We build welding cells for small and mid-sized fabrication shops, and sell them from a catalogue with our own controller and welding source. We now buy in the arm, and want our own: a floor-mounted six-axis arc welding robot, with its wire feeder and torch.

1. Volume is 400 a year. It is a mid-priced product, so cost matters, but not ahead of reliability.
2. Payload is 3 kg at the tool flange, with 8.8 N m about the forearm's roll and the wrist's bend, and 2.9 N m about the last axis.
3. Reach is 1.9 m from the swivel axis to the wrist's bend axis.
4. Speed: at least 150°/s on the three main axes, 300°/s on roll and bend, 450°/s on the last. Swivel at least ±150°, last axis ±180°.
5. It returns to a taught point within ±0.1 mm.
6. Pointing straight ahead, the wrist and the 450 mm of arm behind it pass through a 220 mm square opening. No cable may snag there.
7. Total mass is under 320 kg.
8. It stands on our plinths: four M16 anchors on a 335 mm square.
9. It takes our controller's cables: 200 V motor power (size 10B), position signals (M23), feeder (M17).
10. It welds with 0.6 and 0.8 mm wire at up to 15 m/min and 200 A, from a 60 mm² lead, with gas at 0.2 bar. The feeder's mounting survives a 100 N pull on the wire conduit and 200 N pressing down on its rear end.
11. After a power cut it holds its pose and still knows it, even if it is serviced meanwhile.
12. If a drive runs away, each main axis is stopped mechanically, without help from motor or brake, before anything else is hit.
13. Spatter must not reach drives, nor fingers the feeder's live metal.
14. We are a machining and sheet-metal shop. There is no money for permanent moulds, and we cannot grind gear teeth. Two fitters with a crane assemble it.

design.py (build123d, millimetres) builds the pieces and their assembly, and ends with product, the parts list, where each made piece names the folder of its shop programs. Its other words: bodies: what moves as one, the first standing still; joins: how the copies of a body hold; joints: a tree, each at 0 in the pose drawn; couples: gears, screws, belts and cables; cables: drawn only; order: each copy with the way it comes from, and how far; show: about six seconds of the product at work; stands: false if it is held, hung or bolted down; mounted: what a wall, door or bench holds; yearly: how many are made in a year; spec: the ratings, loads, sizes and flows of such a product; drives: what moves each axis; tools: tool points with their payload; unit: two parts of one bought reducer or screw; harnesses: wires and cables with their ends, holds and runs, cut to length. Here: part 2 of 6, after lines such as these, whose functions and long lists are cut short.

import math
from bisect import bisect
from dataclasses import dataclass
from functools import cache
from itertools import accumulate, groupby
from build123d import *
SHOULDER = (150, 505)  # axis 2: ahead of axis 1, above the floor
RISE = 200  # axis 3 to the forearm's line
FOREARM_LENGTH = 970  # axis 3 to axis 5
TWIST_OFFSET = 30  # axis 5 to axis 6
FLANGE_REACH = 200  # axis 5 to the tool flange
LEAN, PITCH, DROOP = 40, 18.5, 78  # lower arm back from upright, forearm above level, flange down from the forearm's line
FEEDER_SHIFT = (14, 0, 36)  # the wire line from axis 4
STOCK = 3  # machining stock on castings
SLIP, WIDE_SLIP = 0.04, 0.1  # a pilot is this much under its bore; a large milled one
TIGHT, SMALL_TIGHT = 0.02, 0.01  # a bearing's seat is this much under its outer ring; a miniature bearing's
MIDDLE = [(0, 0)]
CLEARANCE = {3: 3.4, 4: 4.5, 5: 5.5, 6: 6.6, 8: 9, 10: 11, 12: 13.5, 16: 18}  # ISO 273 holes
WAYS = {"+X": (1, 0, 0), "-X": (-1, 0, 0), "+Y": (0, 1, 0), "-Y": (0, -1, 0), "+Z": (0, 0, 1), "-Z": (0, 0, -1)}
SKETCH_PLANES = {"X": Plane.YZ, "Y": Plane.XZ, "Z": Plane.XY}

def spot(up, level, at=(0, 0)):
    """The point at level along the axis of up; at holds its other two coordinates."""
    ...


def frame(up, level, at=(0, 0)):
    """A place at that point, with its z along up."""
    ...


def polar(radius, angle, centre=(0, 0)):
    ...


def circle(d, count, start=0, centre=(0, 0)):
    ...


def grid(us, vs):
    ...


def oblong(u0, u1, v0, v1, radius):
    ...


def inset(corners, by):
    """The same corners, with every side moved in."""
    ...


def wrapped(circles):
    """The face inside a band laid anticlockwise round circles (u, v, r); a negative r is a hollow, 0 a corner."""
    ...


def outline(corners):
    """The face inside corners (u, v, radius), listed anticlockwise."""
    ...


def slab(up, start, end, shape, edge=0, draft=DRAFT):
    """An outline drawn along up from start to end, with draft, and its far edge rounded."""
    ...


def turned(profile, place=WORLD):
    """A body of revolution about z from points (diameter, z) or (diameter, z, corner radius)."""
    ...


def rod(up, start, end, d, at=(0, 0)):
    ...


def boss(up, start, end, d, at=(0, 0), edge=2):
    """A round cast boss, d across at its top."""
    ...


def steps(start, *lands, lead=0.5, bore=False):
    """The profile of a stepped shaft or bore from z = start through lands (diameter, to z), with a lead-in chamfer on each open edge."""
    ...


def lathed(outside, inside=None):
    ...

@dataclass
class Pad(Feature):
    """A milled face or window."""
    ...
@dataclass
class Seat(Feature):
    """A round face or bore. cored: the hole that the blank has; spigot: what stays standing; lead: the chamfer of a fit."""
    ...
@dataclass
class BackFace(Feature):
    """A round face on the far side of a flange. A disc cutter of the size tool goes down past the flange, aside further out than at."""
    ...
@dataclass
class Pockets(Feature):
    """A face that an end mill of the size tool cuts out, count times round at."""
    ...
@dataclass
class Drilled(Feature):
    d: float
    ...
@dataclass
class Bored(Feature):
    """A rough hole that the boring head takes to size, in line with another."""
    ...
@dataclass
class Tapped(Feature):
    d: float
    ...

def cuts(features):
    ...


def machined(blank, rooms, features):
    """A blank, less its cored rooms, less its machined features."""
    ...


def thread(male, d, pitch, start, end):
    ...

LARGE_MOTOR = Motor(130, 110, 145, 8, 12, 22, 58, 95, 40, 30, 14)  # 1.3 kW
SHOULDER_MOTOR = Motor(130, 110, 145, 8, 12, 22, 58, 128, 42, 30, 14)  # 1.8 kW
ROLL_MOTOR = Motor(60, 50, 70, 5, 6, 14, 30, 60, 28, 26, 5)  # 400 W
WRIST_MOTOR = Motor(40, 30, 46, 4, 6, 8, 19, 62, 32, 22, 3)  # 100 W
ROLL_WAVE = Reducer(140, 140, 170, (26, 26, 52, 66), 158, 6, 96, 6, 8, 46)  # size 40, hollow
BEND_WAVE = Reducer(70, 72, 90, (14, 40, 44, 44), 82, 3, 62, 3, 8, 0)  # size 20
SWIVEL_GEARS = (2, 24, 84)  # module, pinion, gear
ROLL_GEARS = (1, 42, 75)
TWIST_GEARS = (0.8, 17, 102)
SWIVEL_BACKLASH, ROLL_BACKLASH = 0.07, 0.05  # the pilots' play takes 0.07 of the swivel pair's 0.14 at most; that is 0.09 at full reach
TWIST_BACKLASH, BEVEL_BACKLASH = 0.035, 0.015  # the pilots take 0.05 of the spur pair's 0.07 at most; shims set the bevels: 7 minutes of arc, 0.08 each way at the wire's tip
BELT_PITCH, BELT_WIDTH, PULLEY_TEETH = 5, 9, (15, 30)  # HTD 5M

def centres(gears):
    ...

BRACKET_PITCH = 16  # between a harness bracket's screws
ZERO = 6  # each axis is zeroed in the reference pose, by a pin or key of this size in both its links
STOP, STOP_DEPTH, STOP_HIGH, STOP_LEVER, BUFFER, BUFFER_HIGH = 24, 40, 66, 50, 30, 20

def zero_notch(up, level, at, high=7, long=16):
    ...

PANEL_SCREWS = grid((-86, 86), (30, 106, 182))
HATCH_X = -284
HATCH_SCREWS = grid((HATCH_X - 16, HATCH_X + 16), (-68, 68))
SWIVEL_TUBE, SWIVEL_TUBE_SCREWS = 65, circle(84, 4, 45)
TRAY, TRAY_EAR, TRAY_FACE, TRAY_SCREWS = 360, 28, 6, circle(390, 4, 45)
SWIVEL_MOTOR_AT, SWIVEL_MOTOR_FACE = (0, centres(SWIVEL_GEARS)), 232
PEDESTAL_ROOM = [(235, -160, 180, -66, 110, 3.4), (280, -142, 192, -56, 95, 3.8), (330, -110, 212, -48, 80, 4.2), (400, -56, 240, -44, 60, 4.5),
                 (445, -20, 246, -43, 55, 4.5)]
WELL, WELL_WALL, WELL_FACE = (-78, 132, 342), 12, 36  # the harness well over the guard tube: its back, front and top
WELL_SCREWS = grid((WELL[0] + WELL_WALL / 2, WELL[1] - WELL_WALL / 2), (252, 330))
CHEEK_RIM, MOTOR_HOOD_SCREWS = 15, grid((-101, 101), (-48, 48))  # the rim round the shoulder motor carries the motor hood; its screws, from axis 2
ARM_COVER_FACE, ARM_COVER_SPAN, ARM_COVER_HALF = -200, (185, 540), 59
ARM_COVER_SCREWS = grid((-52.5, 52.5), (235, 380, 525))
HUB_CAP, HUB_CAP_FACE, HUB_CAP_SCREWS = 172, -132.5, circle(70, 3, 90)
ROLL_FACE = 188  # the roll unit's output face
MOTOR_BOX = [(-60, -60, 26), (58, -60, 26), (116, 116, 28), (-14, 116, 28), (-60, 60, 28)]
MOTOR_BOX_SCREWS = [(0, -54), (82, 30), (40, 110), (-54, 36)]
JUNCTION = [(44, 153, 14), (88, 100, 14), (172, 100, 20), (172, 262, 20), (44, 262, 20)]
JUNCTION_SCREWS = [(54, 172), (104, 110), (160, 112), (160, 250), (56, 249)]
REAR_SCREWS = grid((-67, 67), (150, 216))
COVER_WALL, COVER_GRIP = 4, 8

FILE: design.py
def cover_blank(shape, high, edge, screws, openings):
    """The solid cover with a notch for each screw, open toward its angle in openings; and the cover's hollow."""
    radius = 6.5 + (high - COVER_GRIP) * math.tan(math.radians(2))
    with BuildPart() as part:
        add(slab("+Z", -2, high, shape, edge))
        for at, angle in zip(screws, openings):
            add(slab("-Z", high + 1, COVER_GRIP + 1.5, wrapped([(*at, radius), (*polar(14, angle, at), radius + 2)]), 2, 2), mode=Mode.SUBTRACT)
    with BuildPart() as hollow:
        add(slab("+Z", -2, high - COVER_WALL, inset(shape, COVER_WALL), edge - COVER_WALL))
        for at in screws:
            add(boss("-Z", high, -5, 20, at), mode=Mode.SUBTRACT)
    return part.part, hollow.part


def cover_cuts(centre, size, screws):
    return [Pad("rim", "-Z", 0, [centre], size, 3, 25), Drilled("screw holes", "-Z", 0, screws, CLEARANCE[4], COVER_GRIP + 2), Seat("spot faces", "+Z", COVER_GRIP, screws, 8.5, 2)]


MOTOR_COVER_HIGH = 88
MOTOR_COVER_SCREWS = [(u, -v) for u, v in MOTOR_BOX_SCREWS]
MOTOR_COVER_CUTS = cover_cuts((28, -28), (200, 200), MOTOR_COVER_SCREWS)


@cache
def motor_cover_blank():
    return cover_blank([(u, -v, r) for u, v, r in MOTOR_BOX[::-1]], MOTOR_COVER_HIGH, 20, MOTOR_COVER_SCREWS, (90, 18, -90, 180))


def make_motor_cover():
    blank, hollow = motor_cover_blank()
    return machined(blank, [hollow], MOTOR_COVER_CUTS)


# ---------------------------------------------------------------- forearm tube
TUBE_HALF, TUBE_FLAT, TUBE_WALL, TUBE_COLLAR = 68, 27, 7, 158
TUBE_GRIP, BACK_STOCK, BACK_CUTTER = 14, 2, 70  # both end flanges under their washers, the stock behind them, and the cutter that faces it
FORK_ROOT, FORK_PILOT = 478, 122
FORK_SCREWS = grid((-56, 56), (-56, 56))
ROOT_DOWEL, FORK_DOWEL, LINK_DOWEL = polar(ROLL_WAVE.output_pcd / 2, 112.5), (58, 37), (6, 18, 9.5)  # the pins' diameter, length and shank
ROOT_WASHER, FORK_WASHER = (6.4, 17, 3), (8.4, 21, 4)  # DIN 7349: under 100 MPa on the casting at full preload
TUBE_CUTS = [
    Seat("root face", "-X", ROLL_FACE - 3, MIDDLE, TUBE_COLLAR + 6, cored=70),
    Seat("roll unit seat", "-X", ROLL_FACE, MIDDLE, ROLL_WAVE.output, 3, 70, 0.5),
    Drilled("root screws", "-X", ROLL_FACE, ROLL_WAVE.output_holes(), CLEARANCE[6], TUBE_GRIP + 1),
    Drilled("root dowel", "-X", ROLL_FACE, [ROOT_DOWEL], LINK_DOWEL[0], 10, True),
    BackFace("root washer face", "-X", ROLL_FACE + TUBE_GRIP, MIDDLE, 115, BACK_CUTTER),
    zero_notch("-X", ROLL_FACE + 7, (TUBE_COLLAR / 2 + 1, 0), 10, 8),
    Seat("spigot end", "+X", FORK_ROOT + 4, MIDDLE, 140, cored=100),
    Seat("fork face and spigot", "+X", FORK_ROOT, MIDDLE, 200, 8, spigot=FORK_PILOT - WIDE_SLIP),
    Drilled("fork screws", "+X", FORK_ROOT, FORK_SCREWS, CLEARANCE[8], TUBE_GRIP + 1),
    Drilled("fork dowel", "+X", FORK_ROOT, [FORK_DOWEL], LINK_DOWEL[0], 9.5, True),
    BackFace("fork washer faces", "+X", FORK_ROOT - TUBE_GRIP, circle(2 * TUBE_HALF + BACK_CUTTER, 4, 45), BACK_CUTTER, BACK_CUTTER, 28),
]


def octagon(half, flat, radius):
    """The tube's section: flat sides, chamfers, and a slight ridge on the parting above and below."""
    side = [(flat, 1 - half, radius), (half, -flat, radius), (half, flat, radius), (flat, half - 1, radius)]
    return [(0, -half, 0), *side, (0, half, 0), *[(-u, -v, r) for u, v, r in side]]


@cache
def forearm_tube_blank():
    back = ROLL_FACE - 3 - STOCK
    with BuildPart() as part:
        add(slab("+X", ROLL_FACE, FORK_ROOT, octagon(TUBE_HALF, TUBE_FLAT, 20), draft=0))
        add(turned([(0, back), (TUBE_COLLAR, back), (TUBE_COLLAR, ROLL_FACE + TUBE_GRIP, 5), (126, ROLL_FACE + 34), (0, ROLL_FACE + 34)], frame("+X", 0)))
        add(slab("+X", FORK_ROOT - TUBE_GRIP - BACK_STOCK, FORK_ROOT + STOCK, [(0, -70, 0), (69, -68, 12), (69, 68, 12), (0, 70, 0), (-69, 68, 12), (-69, -68, 12)], draft=0))
        add(rod("+X", FORK_ROOT, FORK_ROOT + 4 + STOCK, FORK_PILOT + 2 * STOCK))
    return part.part


@cache
def forearm_tube_room():
    with BuildPart() as part:
        add(slab("+X", ROLL_FACE + TUBE_GRIP + BACK_STOCK, FORK_ROOT - TUBE_GRIP, octagon(TUBE_HALF - TUBE_WALL, TUBE_FLAT - 3, 14), 4, 0))
        add(rod("+X", ROLL_FACE - 10, ROLL_FACE + 20, 74))
        add(rod("+X", FORK_ROOT - 20, FORK_ROOT + 10, 108))
    return part.part


def make_forearm_tube():
    return machined(forearm_tube_blank(), [forearm_tube_room()], TUBE_CUTS)


# ---------------------------------------------------------------- fork and its covers
BEND_AXIS = (FOREARM_LENGTH, 0)
FORK_HALF, FORK_INNER, FORK_END = 70, 62, 52
FORK_COVER_START, FORK_COVER_HIGH = 494, 25
BEND_MOTOR_AT, TWIST_MOTOR_AT = (569, -42), (654, -42)  # for belts of 920 and 750
PLATE_PITCH = 74  # between a motor plate's slots
FORK_COVER_SCREWS = [(512, -64), (615, -80), (725, -67), (820, -55), (910, -45), (520, 59), (660, 41), (790, 33), (905, 42)]
COVER_PLUG = (942, 8)  # a screw closes this hole, through which the belt case is drained
CARRIER_PILOT, CARRIER_PCD, CARRIER_START = 39, 47, 35
CARRIER_SCREWS = circle(CARRIER_PCD, 4, CARRIER_START, BEND_AXIS)
FORK_BRACKET = (0, 44)
CABLE_GUIDE, GUIDE_AT, GUIDE_PITCH, BULKHEAD, BULKHEAD_HOLE = 32, (0, -3), 78, (772, 780), 42  # the torch cable's way through the motor bay
WRIST_ZERO = (40, 15)
# The bend unit's pilot centres the wrist and one diamond pin clocks it; five screws at 3 kN carry 70 N m by friction
WRIST_SCREWS, BEND_DOWEL, WRIST_DOWEL = BEND_WAVE.output_holes()[2:7], polar(BEND_WAVE.output_pcd / 2, 22.5), (4, 13, 7.5)
ACCESS_HOLES = [polar(BEND_WAVE.output_pcd / 2, 45 * k - DROOP, BEND_AXIS) for k in range(2, 7)]  # to the wrist screws


def fork_outline(start, corner=0):
    """The side view of the fork from x = start."""
    end = FOREARM_LENGTH + FORK_END
    return [(start, -68, corner), (605, -91, 240), (900, -FORK_END, 600), (end, -FORK_END, FORK_END), (end, FORK_END, FORK_END),
            (935, FORK_END, 500), (760, 36, 900), (start, 68, corner)]


def fork_side(up, motor):
    face = FORK_HALF * WAYS[up][1]
    return [Pad("cover face", up, face, [(745, -10)], (610, 190), corner=25),
            Pad("motor window", up, (FORK_INNER - 1) * WAYS[up][1], [(motor[0], motor[1] + 2)], (54, 52), 11, 6),
            Pad("windows to the plugs", up, (FORK_INNER - 1) * WAYS[up][1], grid((BEND_MOTOR_AT[0], TWIST_MOTOR_AT[0]), [6]), (62, 44), 11, 6),
            Tapped("motor plate screws", up, face, circle(PLATE_PITCH, 2, 0, motor), 4, 11),
            Tapped("cover screws", up, face, FORK_COVER_SCREWS, 4, 11)]


FORK_CUTS = [
    *fork_side("-Y", TWIST_MOTOR_AT),
    Seat("bevel carrier bore", "-Y", 1 - FORK_INNER, [BEND_AXIS], CARRIER_PILOT - 0.4, FORK_HALF - FORK_INNER + 1, 0, 0.7),
    Drilled("driver holes", "-Y", -FORK_HALF, ACCESS_HOLES, 8, 10),
    Drilled("zero pin", "-Y", -FORK_HALF, [(FOREARM_LENGTH + WRIST_ZERO[1], -WRIST_ZERO[0])], ZERO, 10, True),
    Tapped("bevel carrier screws", "-Y", -FORK_HALF, CARRIER_SCREWS, 3, 11),
    *fork_side("+Y", BEND_MOTOR_AT),
    Seat("bend unit bore", "+Y", FORK_INNER - 1, [BEND_AXIS], BEND_WAVE.case, FORK_HALF - FORK_INNER + 1, 0, 0.5),
    Bored("bevel carrier bore, in line", "+Y", 1 - FORK_INNER, [BEND_AXIS], CARRIER_PILOT, FORK_HALF - FORK_INNER + 1),
    Tapped("bend unit screws", "+Y", FORK_HALF, BEND_WAVE.case_holes(BEND_AXIS), 3, 11),
    Pad("root face", "-X", FORK_ROOT, MIDDLE, (180, 180), corner=25),
    Seat("tube pilot", "-X", FORK_ROOT + 5, MIDDLE, FORK_PILOT, 5, 56, 0.8),
    Tapped("tube screws", "-X", FORK_ROOT, FORK_SCREWS, 8, 19),
    Drilled("tube dowel", "-X", FORK_ROOT, [FORK_DOWEL], LINK_DOWEL[0], 10, True),
    Tapped("harness bracket screws", "-X", FORK_ROOT + 5, circle(BRACKET_PITCH, 2, 0, FORK_BRACKET), 4, 9),
    Tapped("cable guide screws", "-X", FORK_ROOT + 5, circle(GUIDE_PITCH, 2, 0, GUIDE_AT), 4, 9),
]


@cache
def fork_blank():
    with BuildPart() as part:
        for up in ("+Y", "-Y"):
            add(slab(up, 0, FORK_HALF + STOCK, inset(fork_outline(FORK_ROOT - 2), -2)))
    return part.part


@cache
def fork_room():
    """The motor bay, shut off by a bulkhead; the cable way; and the gap between the cheeks."""
    bay = [(505, -60, 12), (605, -82, 200), (830, -52, 0), (830, 33, 0), (760, 27, 500), (505, 56, 12)]
    with BuildPart() as part:
        add(slab("+Y", -FORK_INNER, FORK_INNER, bay, draft=0))
        add(slab("+Z", -100, 80, oblong(790, 1070, -FORK_INNER, FORK_INNER, 36), draft=0))
        add(rod("+X", FORK_ROOT - 10, 512, 62))
        add(rod("+X", *BULKHEAD, 220), mode=Mode.SUBTRACT)
        add(rod("+X", *BULKHEAD, BULKHEAD_HOLE, GUIDE_AT))
    return part.part


def make_fork():
    return machined(fork_blank(), [fork_room()], FORK_CUTS)


def make_cable_guide():
    """Leads the torch cable past the wrist motors and their leads; its bell mouth takes a new cable that is pushed in from the elbow."""
    long, ears, bore = BULKHEAD[1] + 3 - FORK_ROOT, circle(GUIDE_PITCH, 2), CABLE_GUIDE - 4
    with BuildPart() as part:
        add(plate(4, wrapped([(*at, 8) for at in ears]), [(CLEARANCE[4], ears)]))
        add(lathed([(42, 0), (42, 4), (CABLE_GUIDE, 24), (CABLE_GUIDE, long - 1), (CABLE_GUIDE - 1, long)]))
        add(lathed([(39, 0), (bore, 24), (bore, long - 3), (bore + 1, long)]), mode=Mode.SUBTRACT)
    return part.part


def fork_cover_cuts(side):
    plug = [(COVER_PLUG[0], COVER_PLUG[1] * side)]
    return [*cover_cuts((752, -10 * side), (590, 190), [(x, z * side) for x, z in FORK_COVER_SCREWS]), Tapped("drain screw", "+Z", FORK_COVER_HIGH, plug, 4, COVER_WALL + 2)]


@cache
def fork_cover_blank(side):
    """side: 1 the right cover, -1 its mirror image."""
    solids = cover_blank(fork_outline(FORK_COVER_START, 22), FORK_COVER_HIGH, 13, FORK_COVER_SCREWS, [math.copysign(90, z) for x, z in FORK_COVER_SCREWS])
    return [solid if side > 0 else solid.mirror(Plane.XZ) for solid in solids]


def make_right_cover():
    blank, hollow = fork_cover_blank(1)
    return machined(blank, [hollow], fork_cover_cuts(1))


def make_left_cover():
    blank, hollow = fork_cover_blank(-1)
    return machined(blank, [hollow], fork_cover_cuts(-1))


# ---------------------------------------------------------------- wrist body
TWIST_AXIS = (0, TWIST_OFFSET)
WRIST_BARREL, WRIST_FRONT, WRIST_CHAMBER, CHAMBER_FLOOR = 126, 164, 90, 147
WRIST_SLOT = 16  # half the width of the torch cable's slot
BEND_FACE = FORK_HALF - BEND_WAVE.levels[1]  # the bend unit's output face
WRIST_SIDE = 2 - FORK_INNER  # clears the cheek as cast
PINION_AXIS = (-math.sqrt(centres(TWIST_GEARS) ** 2 - TWIST_OFFSET ** 2), 0)
TWIST_MESH = math.degrees(math.atan2(TWIST_OFFSET, -PINION_AXIS[0]))  # from the pinion toward the gear
SLEEVE, SLEEVE_SPAN, SLEEVE_SCREW = 20, (24, CHAMBER_FLOOR), (90, 0)
KEEPERS = circle(66.6, 3, TWIST_MESH + 180, TWIST_AXIS)  # their washers keep the guard tube in, and the first the pinion sleeve too
HOUSING_PCD, HOUSING_START = 108, 10
HOUSING_DOWEL = polar(HOUSING_PCD / 2, TWIST_MESH, TWIST_AXIS)  # clocks the spindle housing, and with it the zero of axis 6
WRIST_GUARD_SEAT, WRIST_SCREW_FACE = 58, WRIST_SLOT + 1.5
WRIST_PORTS = [("+Y", WRIST_BARREL / 2 - 2, [(155, 27)]), ("+Z", TWIST_OFFSET + WRIST_BARREL / 2 - 2, [(155, 0)]),
               ("+Z", 26, [(12, -29)])]  # the gear chamber's inlet and vent, the bevel chamber's plug
WRIST_CUTS = [
    Seat("front face", "+X", WRIST_FRONT, [TWIST_AXIS], 150, cored=78),
    Seat("gear chamber", "+X", CHAMBER_FLOOR, [TWIST_AXIS], WRIST_CHAMBER, WRIST_FRONT - CHAMBER_FLOOR, 44, 0.5),
    Seat("guard tube seat", "+X", CHAMBER_FLOOR - 6, [TWIST_AXIS], WRIST_GUARD_SEAT, 6, 44, 0.5),
    Seat("pinion pocket", "+X", CHAMBER_FLOOR, [PINION_AXIS], SLEEVE + 1, WRIST_FRONT - CHAMBER_FLOOR),
    Drilled("pinion shaft way", "+X", CHAMBER_FLOOR, [PINION_AXIS], 14, 131),
    Drilled("pinion sleeve bore", "+X", CHAMBER_FLOOR, [PINION_AXIS], SLEEVE, SLEEVE_SPAN[1] - SLEEVE_SPAN[0], True, flat=True),
    Drilled("spindle housing dowel", "+X", WRIST_FRONT, [HOUSING_DOWEL], WRIST_DOWEL[0], 8, True),
    Tapped("keepers", "+X", CHAMBER_FLOOR, KEEPERS, 4, 9),
    Tapped("spindle housing screws", "+X", WRIST_FRONT, circle(HOUSING_PCD, 6, HOUSING_START, TWIST_AXIS), 4, 11),
    Seat("right face", "-Y", WRIST_SIDE, MIDDLE, 62),
    Seat("bevel chamber", "-Y", -20, MIDDLE, 43, 40),
    Seat("support bearing seat", "-Y", WRIST_SIDE + 7, MIDDLE, 47 - TIGHT, 7, 42, 0.5),
    Seat("sleeve screw face", "-Y", -53, [SLEEVE_SCREW], 10),
    Seat("bend unit screw faces", "-Y", WRIST_SCREW_FACE, WRIST_SCREWS, 7.4, 2),
    Tapped("sleeve screw", "-Y", -53, [SLEEVE_SCREW], 5, 10),
    Drilled("zero pin", "-Y", -55, [WRIST_ZERO], ZERO, 8, True),
    Seat("left face", "+Y", BEND_FACE + 3, MIDDLE, 84),
    Seat("bend unit seat", "+Y", BEND_FACE, MIDDLE, BEND_WAVE.output, 3, 0, 0.5),
    Drilled("bend unit screws", "+Y", BEND_FACE, WRIST_SCREWS, CLEARANCE[3], BEND_FACE - WRIST_SLOT + 1),
    Drilled("bend unit dowel", "+Y", BEND_FACE, [BEND_DOWEL], WRIST_DOWEL[0], 8, True),
    *[cut for port in WRIST_PORTS for cut in (Seat("grease port face", *port, 9, 4), Tapped("grease port", *port, 6, 19))],
]


@cache
def wrist_body_blank():
    with BuildPart() as part:
        add(slab("+Y", 0, BEND_FACE + 6, wrapped([(0, 0, 40), (146, -4, 12), (146, 64, 12)]), 5))
        add(slab("-Y", 0, -55, wrapped([(4, 0, 26), (150, -5, 14), (140, 36, 18)]), 11))
        add(turned([(0, 0), (55, 0), (52.6, STOCK - WRIST_SIDE), (0, STOCK - WRIST_SIDE)], frame("-Y", 0)))
        add(turned([(0, 76), (30, 76), (62, 84), (WRIST_BARREL, 138, 30), (WRIST_BARREL, WRIST_FRONT + STOCK), (0, WRIST_FRONT + STOCK)], frame("+X", 0, TWIST_AXIS)))
    return part.part


@cache
def wrist_body_room():
    """The torch cable's slot and the twist gear's chamber."""
    with BuildPart() as part:
        add(slab("+Z", -60, 110, oblong(-70, 128, -WRIST_SLOT, WRIST_SLOT, 12), draft=0))
        add(turned([(0, 70), (30, 70), (48, 120), (48, CHAMBER_FLOOR + STOCK), (82, CHAMBER_FLOOR + STOCK), (84, WRIST_FRONT + 8), (0, WRIST_FRONT + 8)],
                   frame("+X", 0, TWIST_AXIS)))
    return part.part


def make_wrist_body():
    return machined(wrist_body_blank(), [wrist_body_room()], WRIST_CUTS)


# ---------------------------------------------------------------- sheet pieces
def plate(thickness, shape, holes=(), windows=()):
    """A flat piece on z = 0; holes are (diameter, points)."""
    with BuildPart() as part:
        with BuildSketch():
            add(shape if isinstance(shape, Face) else outline(shape))
            for d, points in holes:
                with Locations(*points):
                    Circle(d / 2, mode=Mode.SUBTRACT)
            for window in windows:
                add(outline(window), mode=Mode.SUBTRACT)
        extrude(amount=thickness)
    return part.part


def lying(up, level, thickness):
    """The place of a flat piece that lies on the face at level."""
    plane = SKETCH_PLANES[up[1]]
    return Pos(spot(up, level)) * plane.location * Pos(0, 0, 0 if plane.z_dir.dot(Vector(WAYS[up])) > 0 else -thickness)


def folded(t, shape, flanges, holes):
    """A plate with flanges bent up on a radius of one thickness: (start of the edge, its end, the flange's free corners along and above it)."""
    with BuildPart() as part:
        add(plate(t, shape))
        for start, end, corners in flanges:
            along = Vector(end) - Vector(start)
            edge = Plane(Vector(start), x_dir=along, z_dir=(0, 0, 1)).location
            with BuildSketch(Plane(edge * Plane.YZ.location)):
                with Locations((0, 2 * t)):
                    Circle(2 * t)
                    Circle(t, mode=Mode.SUBTRACT)
                    Rectangle(3 * t, 3 * t, align=Align.MAX, mode=Mode.INTERSECT)
            extrude(amount=along.length)
            add(edge * slab("-Y", -t, -2 * t, [(0, 2 * t, 0), (along.length, 2 * t, 0), *corners], draft=0))
        if holes:
            add(cuts(holes), mode=Mode.SUBTRACT)
    return part.part


THIN, THICK = 2, 4  # the two sheet thicknesses
POWER_SOCKET, SOCKET_HOLES = (-50, 70), grid((-16, 16), (-41.5, 41.5))  # a size 10B bulkhead housing
SOCKET_SCREWS = [(POWER_SOCKET[0] + u, POWER_SOCKET[1] + v) for u, v in SOCKET_HOLES]
FEEDER_SOCKET, ENCODER_SOCKET, ROUND_SOCKET_PCD = (14, 48), (54, 84), 30  # round, sizes M17 and M23, so that no plug fits another's socket
ROUND_SOCKET_SCREWS = [at for centre in (FEEDER_SOCKET, ENCODER_SOCKET) for at in circle(ROUND_SOCKET_PCD, 4, 45, centre)]
BOARD, BOARD_AT, BOARD_HOLES, PILLAR = (96, 60, 1.6), (22, 148), grid((-43, 43), (-25, 25)), 10
GAS_INLET, EARTH_STUD = (-52, 160), (-58, 134)
EARTH_BLOCK, EARTH_BLOCK_HOLES, EARTH_WAYS, MODULE = (-14, 74), circle(70, 2, 90), [(0, 6.5 * k) for k in range(-4, 5)], 14.7
EARTH_BLOCK_SCREWS = [(EARTH_BLOCK[0] + u, EARTH_BLOCK[1] + v) for u, v in EARTH_BLOCK_HOLES]
AXES = "SLURBT"
ENCODER_PINS = {axis: ["+5V", "GND", f"ENC{axis}_P", f"ENC{axis}_N", "VBAT", "FG"] for axis in AXES}  # FG: the screen
BOARD_PINS = {"J1": ["+5V", "GND", *(net for axis in AXES for net in ENCODER_PINS[axis][2:4]), "FG", "FG"], "J2": [net for axis in AXES[:2] for net in ENCODER_PINS[axis]],
              "J3": [net for axis in AXES[2:] for net in ENCODER_PINS[axis]], "J4": ["PACK", "GND"], "J5": ["SPARE_PACK", "GND"]}
BOARD_SCREWS = [(BOARD_AT[0] + u, BOARD_AT[1] + v) for u, v in BOARD_HOLES]
PANEL_TAPS = [Tapped("socket and earth block", "+Z", THICK, SOCKET_SCREWS + EARTH_BLOCK_SCREWS, 4, THICK + 2),
              Tapped("board pillars and round sockets", "+Z", THICK, BOARD_SCREWS + ROUND_SOCKET_SCREWS, 3, THICK + 2)]
BATTERY_SCREWS = grid([HATCH_X], (-36, 36))


def make_connector_panel():
    y, z = POWER_SOCKET
    holes = [(CLEARANCE[5], PANEL_SCREWS), (12.5, [GAS_INLET]), (CLEARANCE[6], [EARTH_STUD]), (14.5, [FEEDER_SOCKET]), (20.5, [ENCODER_SOCKET])]
    return machined(plate(THICK, oblong(-96, 96, 14, 200, 8), holes, [oblong(y - 18, y + 18, z - 32.5, z + 32.5, 2)]), [], PANEL_TAPS)


def make_well_cover():  # shuts the loose strands off from spatter and hands
    return plate(THIN, oblong(*WELL[:2], PEDESTAL_ROOM[0][0] + 1, WELL[2], 4), [(CLEARANCE[4], WELL_SCREWS)])


def make_harness_tray():  # the loop of axis 1 glides on it
    with BuildSketch() as sketch:
        Circle(TRAY / 2)
        for at in TRAY_SCREWS[:2]:
            SlotCenterPoint((0, 0), at, TRAY_EAR)
    return plate(THIN, sketch.face(), [(CLEARANCE[5], TRAY_SCREWS)])


def make_battery_hatch():
    return plate(THIN, oblong(HATCH_X - 34, HATCH_X + 34, -84, 84, 8), [(CLEARANCE[5], HATCH_SCREWS), (CLEARANCE[4], BATTERY_SCREWS)])


def make_encoder_board():
    return plate(BOARD[2], oblong(-BOARD[0] / 2, BOARD[0] / 2, -BOARD[1] / 2, BOARD[1] / 2, 0), [(3.2, BOARD_HOLES)])


def make_arm_cover():
    return plate(THIN, oblong(-ARM_COVER_HALF, ARM_COVER_HALF, *ARM_COVER_SPAN, 4), [(CLEARANCE[4], ARM_COVER_SCREWS)])


def make_hub_cap():
    return plate(THIN, Face(Wire.make_circle(HUB_CAP / 2)), [(CLEARANCE[4], HUB_CAP_SCREWS)])


def make_junction_lid():
    return plate(THIN, inset(JUNCTION, 4.5), [(CLEARANCE[4], JUNCTION_SCREWS)])


GROMMET, GROMMETS = 28, [(0, RISE + FEEDER_SHIFT[2] - 2), (22, 196)]


def make_rear_cover():
    return plate(THIN, oblong(-74, 74, 93, 272, 36), [(CLEARANCE[4], REAR_SCREWS), (GROMMET, GROMMETS)])


def make_motor_plate():  # its slots tension the belt
    slots = [oblong(u - 4, u + 4, -CLEARANCE[4] / 2, CLEARANCE[4] / 2, 2) for u in (-PLATE_PITCH / 2, PLATE_PITCH / 2)]
    return plate(THICK, oblong(-45, 45, -23, 23, 8), [(WRIST_MOTOR.pilot + 0.3, MIDDLE), (CLEARANCE[4], WRIST_MOTOR.holes())], slots)


BRACKET_LEG, TIE_NECK, TIE_BRIDGE = 13, 29, 44  # the leg's outer face, and the heights of its two places for a cable tie


def make_harness_bracket():
    side = [(15, TIE_NECK - 5, 2), (6, TIE_NECK - 5, 2), (6, TIE_NECK + 5, 2), (11, TIE_NECK + 5, 2), (11, TIE_BRIDGE + 3, 2)]
    leg = [(15 + u, v, r) for u, v, r in side] + [(15 - u, v, r) for u, v, r in side[::-1]]
    edge = BRACKET_LEG - 2 * THIN
    return folded(THIN, [(-15, -7, 3), (15, -7, 3), (15, edge, 0), (-15, edge, 0)], [((15, edge), (-15, edge), leg)],
                  [Drilled("screws", "+Z", THIN, circle(BRACKET_PITCH, 2), CLEARANCE[4], THIN + 1),
                   Pad("tie slot", "+Y", BRACKET_LEG - THIN, [(0, TIE_BRIDGE - 5)], (14, 4), THIN, 1.5)])


MOTOR_HOOD_END, MOTOR_HOOD_HALF = 215, SHOULDER_MOTOR.square / 2 + 4  # its walls stand 6 off both large motors
MOTOR_HOOD_STEP, MOTOR_HOOD_TOP = SHOULDER[0] - MOTOR_HOOD_HALF - THIN, SHOULDER[1] + MOTOR_HOOD_HALF
MOTOR_HOOD_ROOF = SWIVEL_MOTOR_FACE + LARGE_MOTOR.stator + LARGE_MOTOR.brake + LARGE_MOTOR.encoder + 6


def make_motor_hood():
    """Keeps spatter off the two large motors: an end and three walls, open below for cables and air."""
    low, back, front = 250, -MOTOR_HOOD_HALF, SHOULDER[0] + MOTOR_HOOD_HALF
    step, roof, top = MOTOR_HOOD_STEP, MOTOR_HOOD_ROOF, MOTOR_HOOD_TOP
    deep, short = MOTOR_HOOD_END - CHEEK_RIM - THICK, MOTOR_HOOD_END - 30  # to the foot; clear of the pedestal
    wall = lambda long, reach: [(long, reach, 0), (0, reach, 0)]
    shape = [(back, low, 0), (front, low, 0), (front, top - 1, 0), (front - 1, top, 0), (step, top, 0), (step, roof, 3), (back, roof, 0)]
    return folded(THIN, shape, [((front, low), (front, top - 1), [(top - 1 - low, deep, 0), (180, deep, 0), (180, short, 0), (0, short, 0)]),
                                ((front - 1, top), (step, top), wall(front - 1 - step, deep)),
                                ((back, roof), (back, low), wall(roof - low, short - 14))], [])


def make_hood_roof():
    """The hood's roof over the swivel motor and its wall beside the shoulder motor, with the air holes. In one blank with the hood they would overlap."""
    start, bend, high = CHEEK_RIM + THICK, MOTOR_HOOD_STEP - 2 * THIN, MOTOR_HOOD_TOP + 2 * THIN - MOTOR_HOOD_ROOF
    return folded(THIN, oblong(-MOTOR_HOOD_HALF - 2 * THIN, bend, start, MOTOR_HOOD_END, 0),
                  [((bend, start), (bend, MOTOR_HOOD_END), [(MOTOR_HOOD_END - start, high, 0), (0, high, 0)])],
                  [Drilled("air holes", "-X", MOTOR_HOOD_STEP - THIN, grid((55, 85, 115, 145, 175), (high - 50, high - 26)), 12, THIN + 1)])


def make_hood_foot():
    """A horseshoe round the shoulder motor, welded to the hood's edges. One hole leaves the shoulder's vent plug free."""
    inner = MOTOR_HOOD_HALF + THIN
    return plate(THICK, Face(Wire.make_circle(126)), [(CLEARANCE[5], MOTOR_HOOD_SCREWS), (10, [(80, 0)])],
                 [oblong(-inner, inner, -inner, 140, 4), oblong(-140, 140, inner + 1, 140, 0)])


# ---------------------------------------------------------------- turned pieces and gears
@dataclass
class Round:
    """A turned piece about z. threads: (male, d, pitch, from, to); teeth: (module, number, from, to, backlash); keyway: the keyed shaft's diameter."""
    outside: list
    inside: list = None
    holes: tuple = ()
    threads: tuple = ()
    teeth: tuple = None
    keyway: float = 0
    groove: tuple = None  # its width, its diameter, its z
    vee: tuple = None  # a 60 degree groove: its root diameter, its z
    recess: tuple = None  # in the bore, behind a bead: its diameter, from, to

    def make(self):
        with BuildPart() as part:
            add(lathed(self.outside, self.inside))
            if self.teeth:
                module, count, start, end, backlash = self.teeth
                with BuildSketch(Plane.XY.offset(start)):
                    with PolarLocations(0, count):
                        add(tooth_gap(module, count, backlash))
                extrude(amount=end - start, mode=Mode.SUBTRACT)
            if self.groove:
                wide, d, z = self.groove
                with BuildSketch(Plane.XZ):
                    with Locations((d / 2 + 5, z)):
                        Rectangle(10, wide)
                revolve(axis=Axis.Z, mode=Mode.SUBTRACT)
            if self.vee:
                d, z = self.vee
                flank = math.tan(math.radians(30))
                add(turned([(d, z), (d + 2, z - flank), (d + 2, z + flank)]), mode=Mode.SUBTRACT)
            if self.recess:
                add(rod("+Z", *self.recess[1:], self.recess[0]), mode=Mode.SUBTRACT)
            if self.keyway:
                add(hub_keyway(self.keyway, self.outside[0][1], self.outside[-1][1]), mode=Mode.SUBTRACT)
            if self.holes:
                add(cuts(self.holes), mode=Mode.SUBTRACT)
        return part.part

    def thread_list(self):
        return [thread(*t) for t in self.threads]


KEY, KEY_LENGTH, KEY_FLOOR = 3, 10, 2.2  # the keys of the wrist's 8 mm shafts, of the motors' size: P9 in the shaft, JS9 in the hub, with a set screw on top
KEY_TOP = KEY_FLOOR + KEY


def key_outline():
    return wrapped([(0, way * (KEY_LENGTH - KEY) / 2, KEY / 2) for way in (-1, 1)])


def keyseat(z):
    return Pockets("keyseat", "+X", KEY_FLOOR, [(0, z)], key_outline(), 1, 2.2, 2.5)


def shaft_key(z):
    return frame("+X", KEY_FLOOR, (0, z)) * plate(KEY, key_outline())


def keyway(shaft):
    """DIN 6885: the width of the keyway, and its reach from the axis."""
    return (6, shaft / 2 + 2.8) if shaft > 17 else (5, shaft / 2 + 2.3) if shaft > 12 else (3, shaft / 2 + 1.4)


def tooth_gap(module, count, backlash):
    """The gap between two 20 degree involute teeth, on +x."""
    pitch, pressure = module * count / 2, math.radians(20)
    base, root, tip = pitch * math.cos(pressure), pitch - 1.25 * module, pitch + 1.25 * module

    def flank(radius, side):
        roll = math.acos(base / max(radius, base))
        half = (math.pi * module / 2 + backlash) / (2 * pitch) + math.tan(roll) - roll - math.tan(pressure) + pressure
        return polar(radius, side * math.degrees(half))

    with BuildSketch() as sketch:
        with BuildLine():
            for side in (1, -1):
                ThreePointArc(flank(max(base, root), side), flank(pitch, side), flank(tip, side))
                if root < base:
                    Line(flank(root, side), flank(base, side))
            for radius in (root, tip):
                Line(flank(radius, 1), flank(radius, -1))
        make_face()
    return sketch.face()


def tip(gears, which):
    return gears[0] * (gears[which] + 2)


def cross_screw(d, z, radius, deep):
    return Tapped("set screw", "+X", radius, [(0, z)], d, deep)


# swivel drive
SWIVEL_INPUT_TOP, SWIVEL_GEAR_PILOT, SWIVEL_GEAR_SCREWS = 82, 80, circle(95, 6)
SWIVEL_GEAR = Round(steps(0, (tip(SWIVEL_GEARS, 2), 18)), steps(0, (SWIVEL_GEAR_PILOT, 9), (140, 18), bore=True),
                    [Drilled("screws", "+Z", 9, SWIVEL_GEAR_SCREWS, CLEARANCE[6], 10)], teeth=(SWIVEL_GEARS[0], SWIVEL_GEARS[2], 0, 18, SWIVEL_BACKLASH))
SHAFT_SHOULDER = 5  # of the motor shafts, from the flange face
SWIVEL_PINION = Round(steps(SHAFT_SHOULDER, (38, 38), (tip(SWIVEL_GEARS, 1), 60)), steps(SHAFT_SHOULDER, (LARGE_MOTOR.shaft, 60), bore=True),
                      teeth=(*SWIVEL_GEARS[:2], 38, 60, SWIVEL_BACKLASH), keyway=LARGE_MOTOR.shaft)
SWIVEL_TUBE_TOP = 170  # above the well's floor, so that nothing drains into it
SWIVEL_GUARD = Round(steps(-5, (98, 0), (SWIVEL_TUBE + 1 - SLIP, 16), (SWIVEL_TUBE, SWIVEL_TUBE_TOP), lead=1), steps(-5, (57, SWIVEL_TUBE_TOP), lead=1.5, bore=True),
                     [Drilled("screws", "-Z", -5, SWIVEL_TUBE_SCREWS, CLEARANCE[5], 6)])
STOP_PIN = Round(steps(-STOP_DEPTH, (STOP + 0.04, STOP_HIGH), lead=1))

# roll drive
ROLL_INPUT_TOP, ROLL_GEAR_PILOT, ROLL_GEAR_SCREWS, ROLL_TUBE, ROLL_TUBE_SCREWS = 79, 50, circle(57, 6), 45, circle(59, 4, 45)

ROLL_GEAR = Round(steps(0, (tip(ROLL_GEARS, 2), 10), lead=0.3), steps(0, (ROLL_GEAR_PILOT, 10), lead=0.3, bore=True),
                  [Drilled("screws", "+Z", 10, ROLL_GEAR_SCREWS, CLEARANCE[3], 11)], teeth=(ROLL_GEARS[0], ROLL_GEARS[2], 0, 10, ROLL_BACKLASH))
ROLL_PINION = Round(steps(SHAFT_SHOULDER, (26, 17), (tip(ROLL_GEARS, 1), 31), lead=0.3), steps(SHAFT_SHOULDER, (ROLL_MOTOR.shaft, 31), lead=0.3, bore=True),
                    teeth=(*ROLL_GEARS[:2], 17, 31, ROLL_BACKLASH), keyway=ROLL_MOTOR.shaft)
ROLL_GUARD = Round(steps(-4, (70, 0), (ROLL_WAVE.bore - SLIP, 12), (ROLL_TUBE, 109), lead=0.8), steps(-4, (40, 109), lead=0.8, bore=True),
                   [Drilled("screws", "-Z", -4, ROLL_TUBE_SCREWS, CLEARANCE[4], 5)])

# belts and bevel stage, with z outward from the fork's side face
UNIT_FLANGE, PULLEY_SHOULDER, BELT_FROM, PULLEY_KEY, WHEEL_KEY = 4, 6, 9, 13, 14.5
PINION_PIN, BEVEL_SEAL = 19.5, (8, 14, 4)  # the bevel pinion's cross pin, from the cones' apex; the lip seal between the bearings
SMALL_SEAT = 8.005  # k5, for a 688 bearing
PULLEY_TIPS = [count * BELT_PITCH / math.pi - 1.14 for count in PULLEY_TEETH]
GROOVE_DEPTH, GROOVE_ROOT, GROOVE_TIP, GROOVE_MOUTH = 2.2, 1.6, 0.48, 4.2  # HTD 5M: depth, root and tip radii, and between the tip radii's centres
SHIM = 0.5  # behind each bevel gear, chosen in steps of 0.02


def belt_groove():
    """A groove of the driven pulley, on +x, and the air in front of it."""
    rim = PULLEY_TIPS[1] / 2
    half = math.degrees(math.asin(GROOVE_MOUTH / 2 / (rim - GROOVE_TIP)))
    side = [(*polar(rim - GROOVE_TIP, -half), -GROOVE_TIP), (*polar(rim + GROOVE_ROOT, -half - 1), GROOVE_ROOT)]
    return wrapped([(rim - GROOVE_DEPTH + GROOVE_ROOT, 0, GROOVE_ROOT), *side, *[(u, -v, r) for u, v, r in side[::-1]]])


BELT_GROOVES = Pockets("belt grooves", "+Z", BELT_FROM - 1.2, MIDDLE, belt_groove(), PULLEY_TEETH[1], BELT_WIDTH + 2.2, 3)
PULLEY = Round(steps(PULLEY_SHOULDER, (36, BELT_FROM - 1), (PULLEY_TIPS[1], BELT_FROM + BELT_WIDTH + 1), lead=0.3),
               steps(PULLEY_SHOULDER, (8, BELT_FROM + BELT_WIDTH + 1), lead=0.3, bore=True), [cross_screw(4, BELT_FROM + BELT_WIDTH / 2, 23.5, 21)], keyway=8)
CARRIER_END = PULLEY_SHOULDER - SHIM  # a shim keeps the pulley off the bearing's outer ring
CARRIER_BEARINGS = (-9, CARRIER_END - 5)
BEVEL_CARRIER = Round(steps(-17, (35.01, -10), (38, -9), (CARRIER_PILOT - SLIP, 0), (55, UNIT_FLANGE), (24, CARRIER_END)),
                      steps(-17, (16 - SMALL_TIGHT, -4), (BEVEL_SEAL[1], CARRIER_BEARINGS[1]), (16 - SMALL_TIGHT, CARRIER_END), lead=0.3, bore=True),
                      [Drilled("screws", "+Z", UNIT_FLANGE, circle(CARRIER_PCD, 4), CLEARANCE[3], 5)])
BEVEL_SHAFT = Round(steps(-22, (5.98, -10), (10.4, -9), (SMALL_SEAT, CARRIER_END), (7.98, 19.5), lead=0.3), None,
                    [keyseat(PULLEY_KEY), Drilled("cross pin", "+X", 3, [(0, PINION_PIN - PINION_AXIS[0] - FORK_HALF)], 2, 8, True)])  # reamed again with its pinion, once the shim is chosen

# twist drive, with z along axis 6 from axis 5
TWIST_GEAR_SPAN, SPINDLE_END, SPINDLE_BORE, TWIST_GEAR_SCREWS = (152, 160), 158, 40, circle(47.5, 6)
BEARING_RIB, PRELOAD = (171, 175), 0.02  # the spacer is so much shorter than the rib; the gear stays clear of the spindle's end, and clamps the inner rings on it
TOOL_PCD = 76
TOOL_SCREWS, TOOL_DOWEL, TWIST_ZERO = circle(TOOL_PCD, 6), [polar(TOOL_PCD / 2, 90)], [polar(40.5, 150)]
HOUSING_SPIGOT, HOUSING_SCREW_FACE, HOUSING_FRONT = 3, 179, 191
HOUSING_SCREWS = circle(HOUSING_PCD, 6, HOUSING_START + 90)
GUARD_BORE, GUARD_END, COUPLING_THREAD = 33.5, 193, 35
PINION_SLEEVE = Round(steps(SLEEVE_SPAN[0], (SLEEVE - SLIP, SLEEVE_SPAN[1]), lead=0.6),
                      steps(SLEEVE_SPAN[0], (16 - SMALL_TIGHT, SLEEVE_SPAN[0] + 5), (13, SLEEVE_SPAN[1] - 5), (16 - SMALL_TIGHT, SLEEVE_SPAN[1]), lead=0.3, bore=True))
PINION_SHAFT = Round(steps(6, (7.98, SLEEVE_SPAN[1] - 6), (SMALL_SEAT, SLEEVE_SPAN[1]), (10.4, 151), (tip(TWIST_GEARS, 1), 160.4), lead=0.3),
                     teeth=(*TWIST_GEARS[:2], 151, 160.4, TWIST_BACKLASH), holes=[keyseat(WHEEL_KEY)])
TWIST_GEAR = Round(steps(TWIST_GEAR_SPAN[0], (tip(TWIST_GEARS, 2), TWIST_GEAR_SPAN[1]), (60, 162), lead=0.3),
                   steps(TWIST_GEAR_SPAN[0], (SPINDLE_BORE + 1, SPINDLE_END - 0.5), (55.04, 162), lead=0.3, bore=True),
                   [Drilled("screws", "-Z", TWIST_GEAR_SPAN[0], TWIST_GEAR_SCREWS, CLEARANCE[3], 7)], teeth=(TWIST_GEARS[0], TWIST_GEARS[2], *TWIST_GEAR_SPAN, TWIST_BACKLASH))
SPINDLE = Round(steps(SPINDLE_END, (55.01, 184), (60, 192), (90, FLANGE_REACH)), steps(SPINDLE_END, (SPINDLE_BORE, FLANGE_REACH), bore=True),
                [Tapped("gear screws", "-Z", SPINDLE_END, TWIST_GEAR_SCREWS, 3, 8), Tapped("tool screws", "+Z", FLANGE_REACH, TOOL_SCREWS, 4, 10),
                 Drilled("dowel and zero pin", "+Z", FLANGE_REACH, TOOL_DOWEL + TWIST_ZERO, 4, 10, True)])
SPINDLE_SPACER = Round(steps(BEARING_RIB[0], (60, BEARING_RIB[1] - PRELOAD), lead=0.2), steps(BEARING_RIB[0], (55.1, BEARING_RIB[1] - PRELOAD), lead=0.2, bore=True))
WRIST_GUARD = Round(steps(CHAMBER_FLOOR - 6, (WRIST_GUARD_SEAT + 0.06, CHAMBER_FLOOR), (SPINDLE_BORE - 0.4, GUARD_END), lead=0.3),  # pressed in on liquid gasket
                    steps(CHAMBER_FLOOR - 6, (GUARD_BORE, GUARD_END), lead=1.5, bore=True)[:2] + [(GUARD_BORE, GUARD_END - 12), (COUPLING_THREAD, GUARD_END - 12), (COUPLING_THREAD, GUARD_END)],
                    threads=[(False, COUPLING_THREAD, 1.5, GUARD_END, GUARD_END - 12)], groove=(2, 37.5, 176))  # its O-ring keeps the grease in
SPINDLE_HOUSING = Round(steps(WRIST_FRONT - HOUSING_SPIGOT, (WRIST_CHAMBER - SLIP, WRIST_FRONT), (WRIST_BARREL, HOUSING_FRONT)),  # its face leaves 4.4 of gasket land round the pinion pocket
                        steps(WRIST_FRONT - HOUSING_SPIGOT, (72 - TIGHT, BEARING_RIB[0]), (66, BEARING_RIB[1]), (72 - TIGHT, HOUSING_FRONT), bore=True),
                        [Seat("counterbores", "+Z", HOUSING_SCREW_FACE, HOUSING_SCREWS, 10, HOUSING_FRONT - HOUSING_SCREW_FACE),
                         Drilled("zero pin", "+Z", HOUSING_FRONT, TWIST_ZERO, 4, 6, True), Drilled("screws", "-Z", WRIST_FRONT, HOUSING_SCREWS, CLEARANCE[4], 16),
                         Drilled("dowel", "-Z", WRIST_FRONT, [polar(HOUSING_PCD / 2, TWIST_MESH + 90)], WRIST_DOWEL[0], 7, True)])

# torch: dowels clock mount, sensor and neck in turn
SENSOR_SPAN, BOOT_SPAN, SENSOR_STUB, SENSOR_NOSE = (238, 338), (284, 324), 16, 30
SENSOR_SCREWS, SENSOR_DOWEL, SENSOR_POST, MOUNT_FLOOR = circle(28, 4, 45), [(0, 14)], (0, -13), 226
NECK_START, NECK_SPIGOT, NECK_DOWEL, NECK_PIN, NECK_FLANGE = 344, 14, [(10.5, 0)], (3, 11, 5.5), 346
NECK, NECK_WALL, NECK_STRAIGHTS, NECK_RADIUS, NECK_BEND = 16, 3.5, (34, 38), 80, 32
NUT_SPAN, NUT_SIZE, BODY_END, NECK_SLEEVE = (327, 351), 35, 354, 18.5
TORCH_MOUNT = Round(steps(FLANGE_REACH - 4, (SPINDLE_BORE - 0.1, FLANGE_REACH), (90, 208))[:-2] + [(90, 208), (81, 208), (42, SENSOR_SPAN[0])],
                    steps(FLANGE_REACH - 4, (35.5, MOUNT_FLOOR), (SENSOR_STUB, SENSOR_SPAN[0]), lead=0.3, bore=True),
                    [Seat("counterbores", "+Z", 208, TOOL_SCREWS + TWIST_ZERO, 8, 16), Drilled("screws and zero pin", "+Z", 208, TOOL_SCREWS + TWIST_ZERO, CLEARANCE[4], 8.5),
                     Drilled("sensor screws", "+Z", SENSOR_SPAN[0], SENSOR_SCREWS, CLEARANCE[4], 13), Drilled("sensor's socket", "+Z", SENSOR_SPAN[0], [SENSOR_POST], 7, 13),
                     Drilled("sensor dowel", "+Z", SENSOR_SPAN[0], SENSOR_DOWEL, 4, 7, True), Drilled("dowel", "-Z", FLANGE_REACH, TOOL_DOWEL, 4, 5, True)])
TORCH_BODY = Round(steps(322, (NECK_SPIGOT - SLIP, SENSOR_SPAN[1]), (27.5, NECK_FLANGE), (21, BODY_END)), steps(322, (7, NECK_START), (NECK + 0.1, BODY_END), lead=0.3, bore=True),
                   [Drilled("dowel", "-Z", SENSOR_SPAN[1], NECK_DOWEL, NECK_PIN[0], 5, True)], groove=(2, 11.6, 327))  # the neck's foot, brazed on in a jig that sets the bend to the dowel
SPANNER_HOLE = Drilled("hook spanner hole", "+Y", NUT_SIZE / 2 + 2, [(0, 348)], 3, 5)
NECK_NUT = Round(steps(NUT_SPAN[0], (NUT_SIZE, NUT_SPAN[1])), steps(NUT_SPAN[0], (SENSOR_NOSE, 341), (28.5, NECK_FLANGE), (21.5, NUT_SPAN[1]), lead=0, bore=True),
                 [SPANNER_HOLE], [(False, SENSOR_NOSE, 1.5, NUT_SPAN[0], 341)])
COVER_BEAD = NUT_SIZE - 0.9  # snaps in behind the nut, and still overlaps it by 0.2 a side at 150 C
NUT_COVER = Round(steps(BOOT_SPAN[1] + 0.5, (NUT_SIZE + 4, BODY_END + 3), lead=0.8),
                  [(NUT_SIZE + 0.2, BOOT_SPAN[1] + 0.5), (COVER_BEAD, NUT_SPAN[0] - 1.2), (COVER_BEAD, NUT_SPAN[1]), (21.5, NUT_SPAN[1]), (21.5, BODY_END + 3)],
                  [SPANNER_HOLE], recess=(NUT_SIZE - 0.04, NUT_SPAN[0] - 0.1, NUT_SPAN[1]))
NECK_TAP, NECK_THREAD = (False, 10, 1, 0, -12), (True, NECK, 1, 0, -14)
NECK_END = Pos(NECK_RADIUS, 0, NECK_STRAIGHTS[0]) * Rot(0, NECK_BEND, 0) * Pos(-NECK_RADIUS, 0, NECK_STRAIGHTS[1])
TIP_HOLDER = Round(steps(-10, (10, 0), (14, 3), (17, 8), (13, 42)), steps(-10, (5, 32), (6, 42), lead=0, bore=True),
                   [Pad("spanner flats", "-Z", 8.5, circle(27, 2), (12, 26), 6, 5), *[Drilled("gas holes", up, 6.5, [(0, z)], 2, 14) for up, z in (("+X", 14), ("+Y", 20))]],
                   [(True, 10, 1, -10, -1.5), (False, 6, 1, 42, 32)], groove=(2, 8.5, -1))  # its collar keeps the insulator on the neck
INSULATOR_BACK = -20
NOZZLE = Round([(24.4, -15), (25, -14.7), (25, 44), (18.5, 70)],
               [(22.8, -15), (22.2, -14.7), (22.2, -12), (22, -12), (22, 6), (20.5, 6), (20.5, 42), (15, 52), (15, 70)], threads=[(False, 22, 1.5, -15, 6)])


def make_swivel_gear():
    return SWIVEL_GEAR.make()


def make_swivel_pinion():
    return SWIVEL_PINION.make()


def make_swivel_guard_tube():
    return SWIVEL_GUARD.make()


def make_stop_pin():
    return STOP_PIN.make()


def make_roll_gear():
    return ROLL_GEAR.make()


def make_roll_pinion():
    return ROLL_PINION.make()


def make_roll_guard_tube():
    return ROLL_GUARD.make()


def make_driven_pulley():
    return machined(PULLEY.make(), [], [BELT_GROOVES])


def make_bevel_carrier():
    return BEVEL_CARRIER.make()


def make_bevel_shaft():
    return BEVEL_SHAFT.make()


def make_pinion_sleeve():
    return PINION_SLEEVE.make()


def make_pinion_shaft():
    return PINION_SHAFT.make()


def make_twist_gear():
    return TWIST_GEAR.make()


def make_spindle():
    return SPINDLE.make()


def make_spindle_spacer():
    return SPINDLE_SPACER.make()


def make_wrist_guard_tube():
    return WRIST_GUARD.make()


def make_spindle_housing():
    return SPINDLE_HOUSING.make()


def make_torch_mount():
    return TORCH_MOUNT.make()


def make_torch_body():
    return TORCH_BODY.make()


def make_nut_cover():
    return NUT_COVER.make()


def make_neck_nut():
    return NECK_NUT.make()


def along_neck(inner, outer, start=0, end=0):
    """A tube on the neck's line, from start beyond its root to end beyond its tip."""
    with BuildPart() as part:
        with BuildLine(Plane.XZ):
            Line((0, start), (0, NECK_STRAIGHTS[0]))
            bend = CenterArc((NECK_RADIUS, NECK_STRAIGHTS[0]), NECK_RADIUS, 180, -NECK_BEND)
            Line(bend @ 1, (NECK_END * Pos(0, 0, end)).position)
        with BuildSketch(Plane.XY.offset(start)):
            Circle(outer / 2)
            Circle(inner / 2, mode=Mode.SUBTRACT)
        sweep()
    return part.part


def make_swan_neck():
    return pieced([along_neck(NECK - 2 * NECK_WALL, NECK)], [NECK_END * rod("-Z", 0, NECK_TAP[4], NECK_TAP[1])])


def make_tip_holder():
    return TIP_HOLDER.make()


def make_nozzle():
    return NOZZLE.make()


# ---------------------------------------------------------------- wire feeder
FEED_AXIS, FEED_ROLL_D, PRESSURE_AXIS, LEVER_PIVOT = (-180, -20), 40, (-180, 12), (-238, 30)
LEVER_FACE, LEVER_THICK, LEVER_TOP = 5, 16, 39
FEEDER_BACK, FEEDER_WALL, TERMINAL_FACE, FEEDER_FRONT, FEEDER_FOOT = -23, -15, 22, -95, -92
FEEDER_PARTING, FEEDER_BLOCK, FEEDER_FOOT_TOP = -18, 12, -80
INSULATION, MOTOR_BUSH_FACE = 3, -17  # the cover and the plate between the live body and the motor
HOOD_BACK, HOOD_FRONT, HOOD_TOP = -266, -55, 50  # outside of the feeder's cover
TENSION_AT, SPRING_LENGTH, GUIDE = (-118, LEVER_FACE + LEVER_THICK / 2), 23, 8
SHELF, SHELF_BACK, SHELF_HALF, SHELF_THICK, BRACKET_PLATE = -96, -400, 52, 4, 8
FEED_MOTOR_SCREWS = [polar(36, angle) for angle in (200, 270, 340)]
FEEDER_SCREWS, TERMINAL = grid((-216, -156), [32]), (-114, -26)
VALVE_AT, STAND_X, SHELF_BRACKET = (-322, -30), -380, (-286, 24)
VALVE_SCREWS, STAND_SCREWS = circle(24, 2, 0, VALVE_AT), grid([STAND_X], (-11, 11))
INLET_GUIDE, OUTLET_GUIDE = (-386, -194), (-166, -104)
FEEDER_MOTOR_HOLES = [(FEED_AXIS[0] + u, FEED_AXIS[1] + v) for u, v in FEED_MOTOR_SCREWS]
SHELF_SIDE = SHELF_HALF + 2 * SHELF_THICK
HOOD_SCREWS, LEAD_CLAMP, LEAD_CLAMP_PITCH = grid((-240, -150), [-112]), (-195, -155), 26  # on the bracket's far side
GUSSET_HOLES = [(-183, -159), (-142, -134)]  # in the near gusset
FEEDER_CUTS = [
    Pad("motor face", "-Y", FEEDER_BACK, [(-176, -25)], (210, 180), corner=25),
    Seat("shaft way", "-Y", FEEDER_WALL + 2, [FEED_AXIS], 46, FEEDER_WALL + 2 - FEEDER_BACK),
    Drilled("motor bush holes", "-Y", FEEDER_BACK, FEEDER_MOTOR_HOLES, 9, 10),
    Seat("motor bush seats", "+Y", MOTOR_BUSH_FACE, FEEDER_MOTOR_HOLES, 17),
    Seat("lever seat", "+Y", LEVER_FACE, [LEVER_PIVOT], 34),
    Pad("terminal face", "+Y", TERMINAL_FACE, [(TERMINAL[0], -15)], (60, 70)),
    Tapped("lever pivot", "+Y", LEVER_FACE, [LEVER_PIVOT], 6, 15),
    Tapped("welding terminal", "+Y", TERMINAL_FACE, [TERMINAL], 10, 21),
    Pad("foot", "-Z", FEEDER_FOOT, [(-176, 8)], (210, 110), corner=25),
    Drilled("bush holes", "-Z", FEEDER_FOOT, FEEDER_SCREWS, 10.2, 15),
    Pad("bush seats", "+Z", FEEDER_FOOT_TOP, [(-201, 37)], (124, 40)),
    Seat("tension rod seat", "+Z", FEEDER_BLOCK - 1, [TENSION_AT], 12),
    Tapped("tension rod", "+Z", FEEDER_BLOCK - 1, [TENSION_AT], 8, 14),
    Seat("power pin face", "+X", FEEDER_FRONT, MIDDLE, 26),
    Drilled("outlet guide", "+X", FEEDER_FRONT, MIDDLE, GUIDE, 44, True),
    Tapped("power pin", "+X", FEEDER_FRONT, MIDDLE, 12, 15),
    Drilled("inlet guide", "-X", -257, MIDDLE, GUIDE, 34, True),
]


@cache
def feeder_body_blank():
    back = oblong(-260, FEEDER_FRONT + STOCK + 1, FEEDER_FOOT - STOCK - 1, 44, 8)
    with BuildPart() as part:
        add(slab("-Y", FEEDER_PARTING, FEEDER_BACK - STOCK, back))
        add(slab("+Y", FEEDER_PARTING, FEEDER_WALL, back))
        add(slab("+Y", FEEDER_PARTING, FEEDER_BLOCK + 2, oblong(-256, -226, -FEEDER_BLOCK, FEEDER_BLOCK, 5), 3))
        add(slab("+Y", FEEDER_PARTING, TERMINAL_FACE + 2, oblong(-136, FEEDER_FRONT + STOCK, -42, FEEDER_BLOCK, 5), 3))
        add(slab("+Y", FEEDER_PARTING, 46, oblong(-252, -102, FEEDER_FOOT - STOCK, FEEDER_FOOT_TOP + STOCK, 5), 2))
        add(slab("+Y", FEEDER_PARTING, LEVER_FACE + 2, oblong(LEVER_PIVOT[0] - 9, LEVER_PIVOT[0] + 9, 0, LEVER_TOP, 8)))
    return part.part


def make_feeder_body():
    return machined(feeder_body_blank(), [], FEEDER_CUTS)


LEVER_HOLES = [Drilled("pivot", "+Z", LEVER_THICK, [LEVER_PIVOT], 8, LEVER_THICK + 2, True), Tapped("roller screw", "+Z", LEVER_THICK, [PRESSURE_AXIS], 8, LEVER_THICK + 3),
               Drilled("tension rod", "+Y", LEVER_TOP, [(TENSION_AT[0], LEVER_THICK / 2)], CLEARANCE[8], 20)]


def make_pressure_lever():
    return machined(plate(LEVER_THICK, wrapped([(*LEVER_PIVOT, 9), (*PRESSURE_AXIS, 10), (-110, LEVER_TOP - 7, 7)])), [], LEVER_HOLES)


FEED_SHAFT, FEED_ROLL_SCREWS = 10, circle(30, 3, 60)
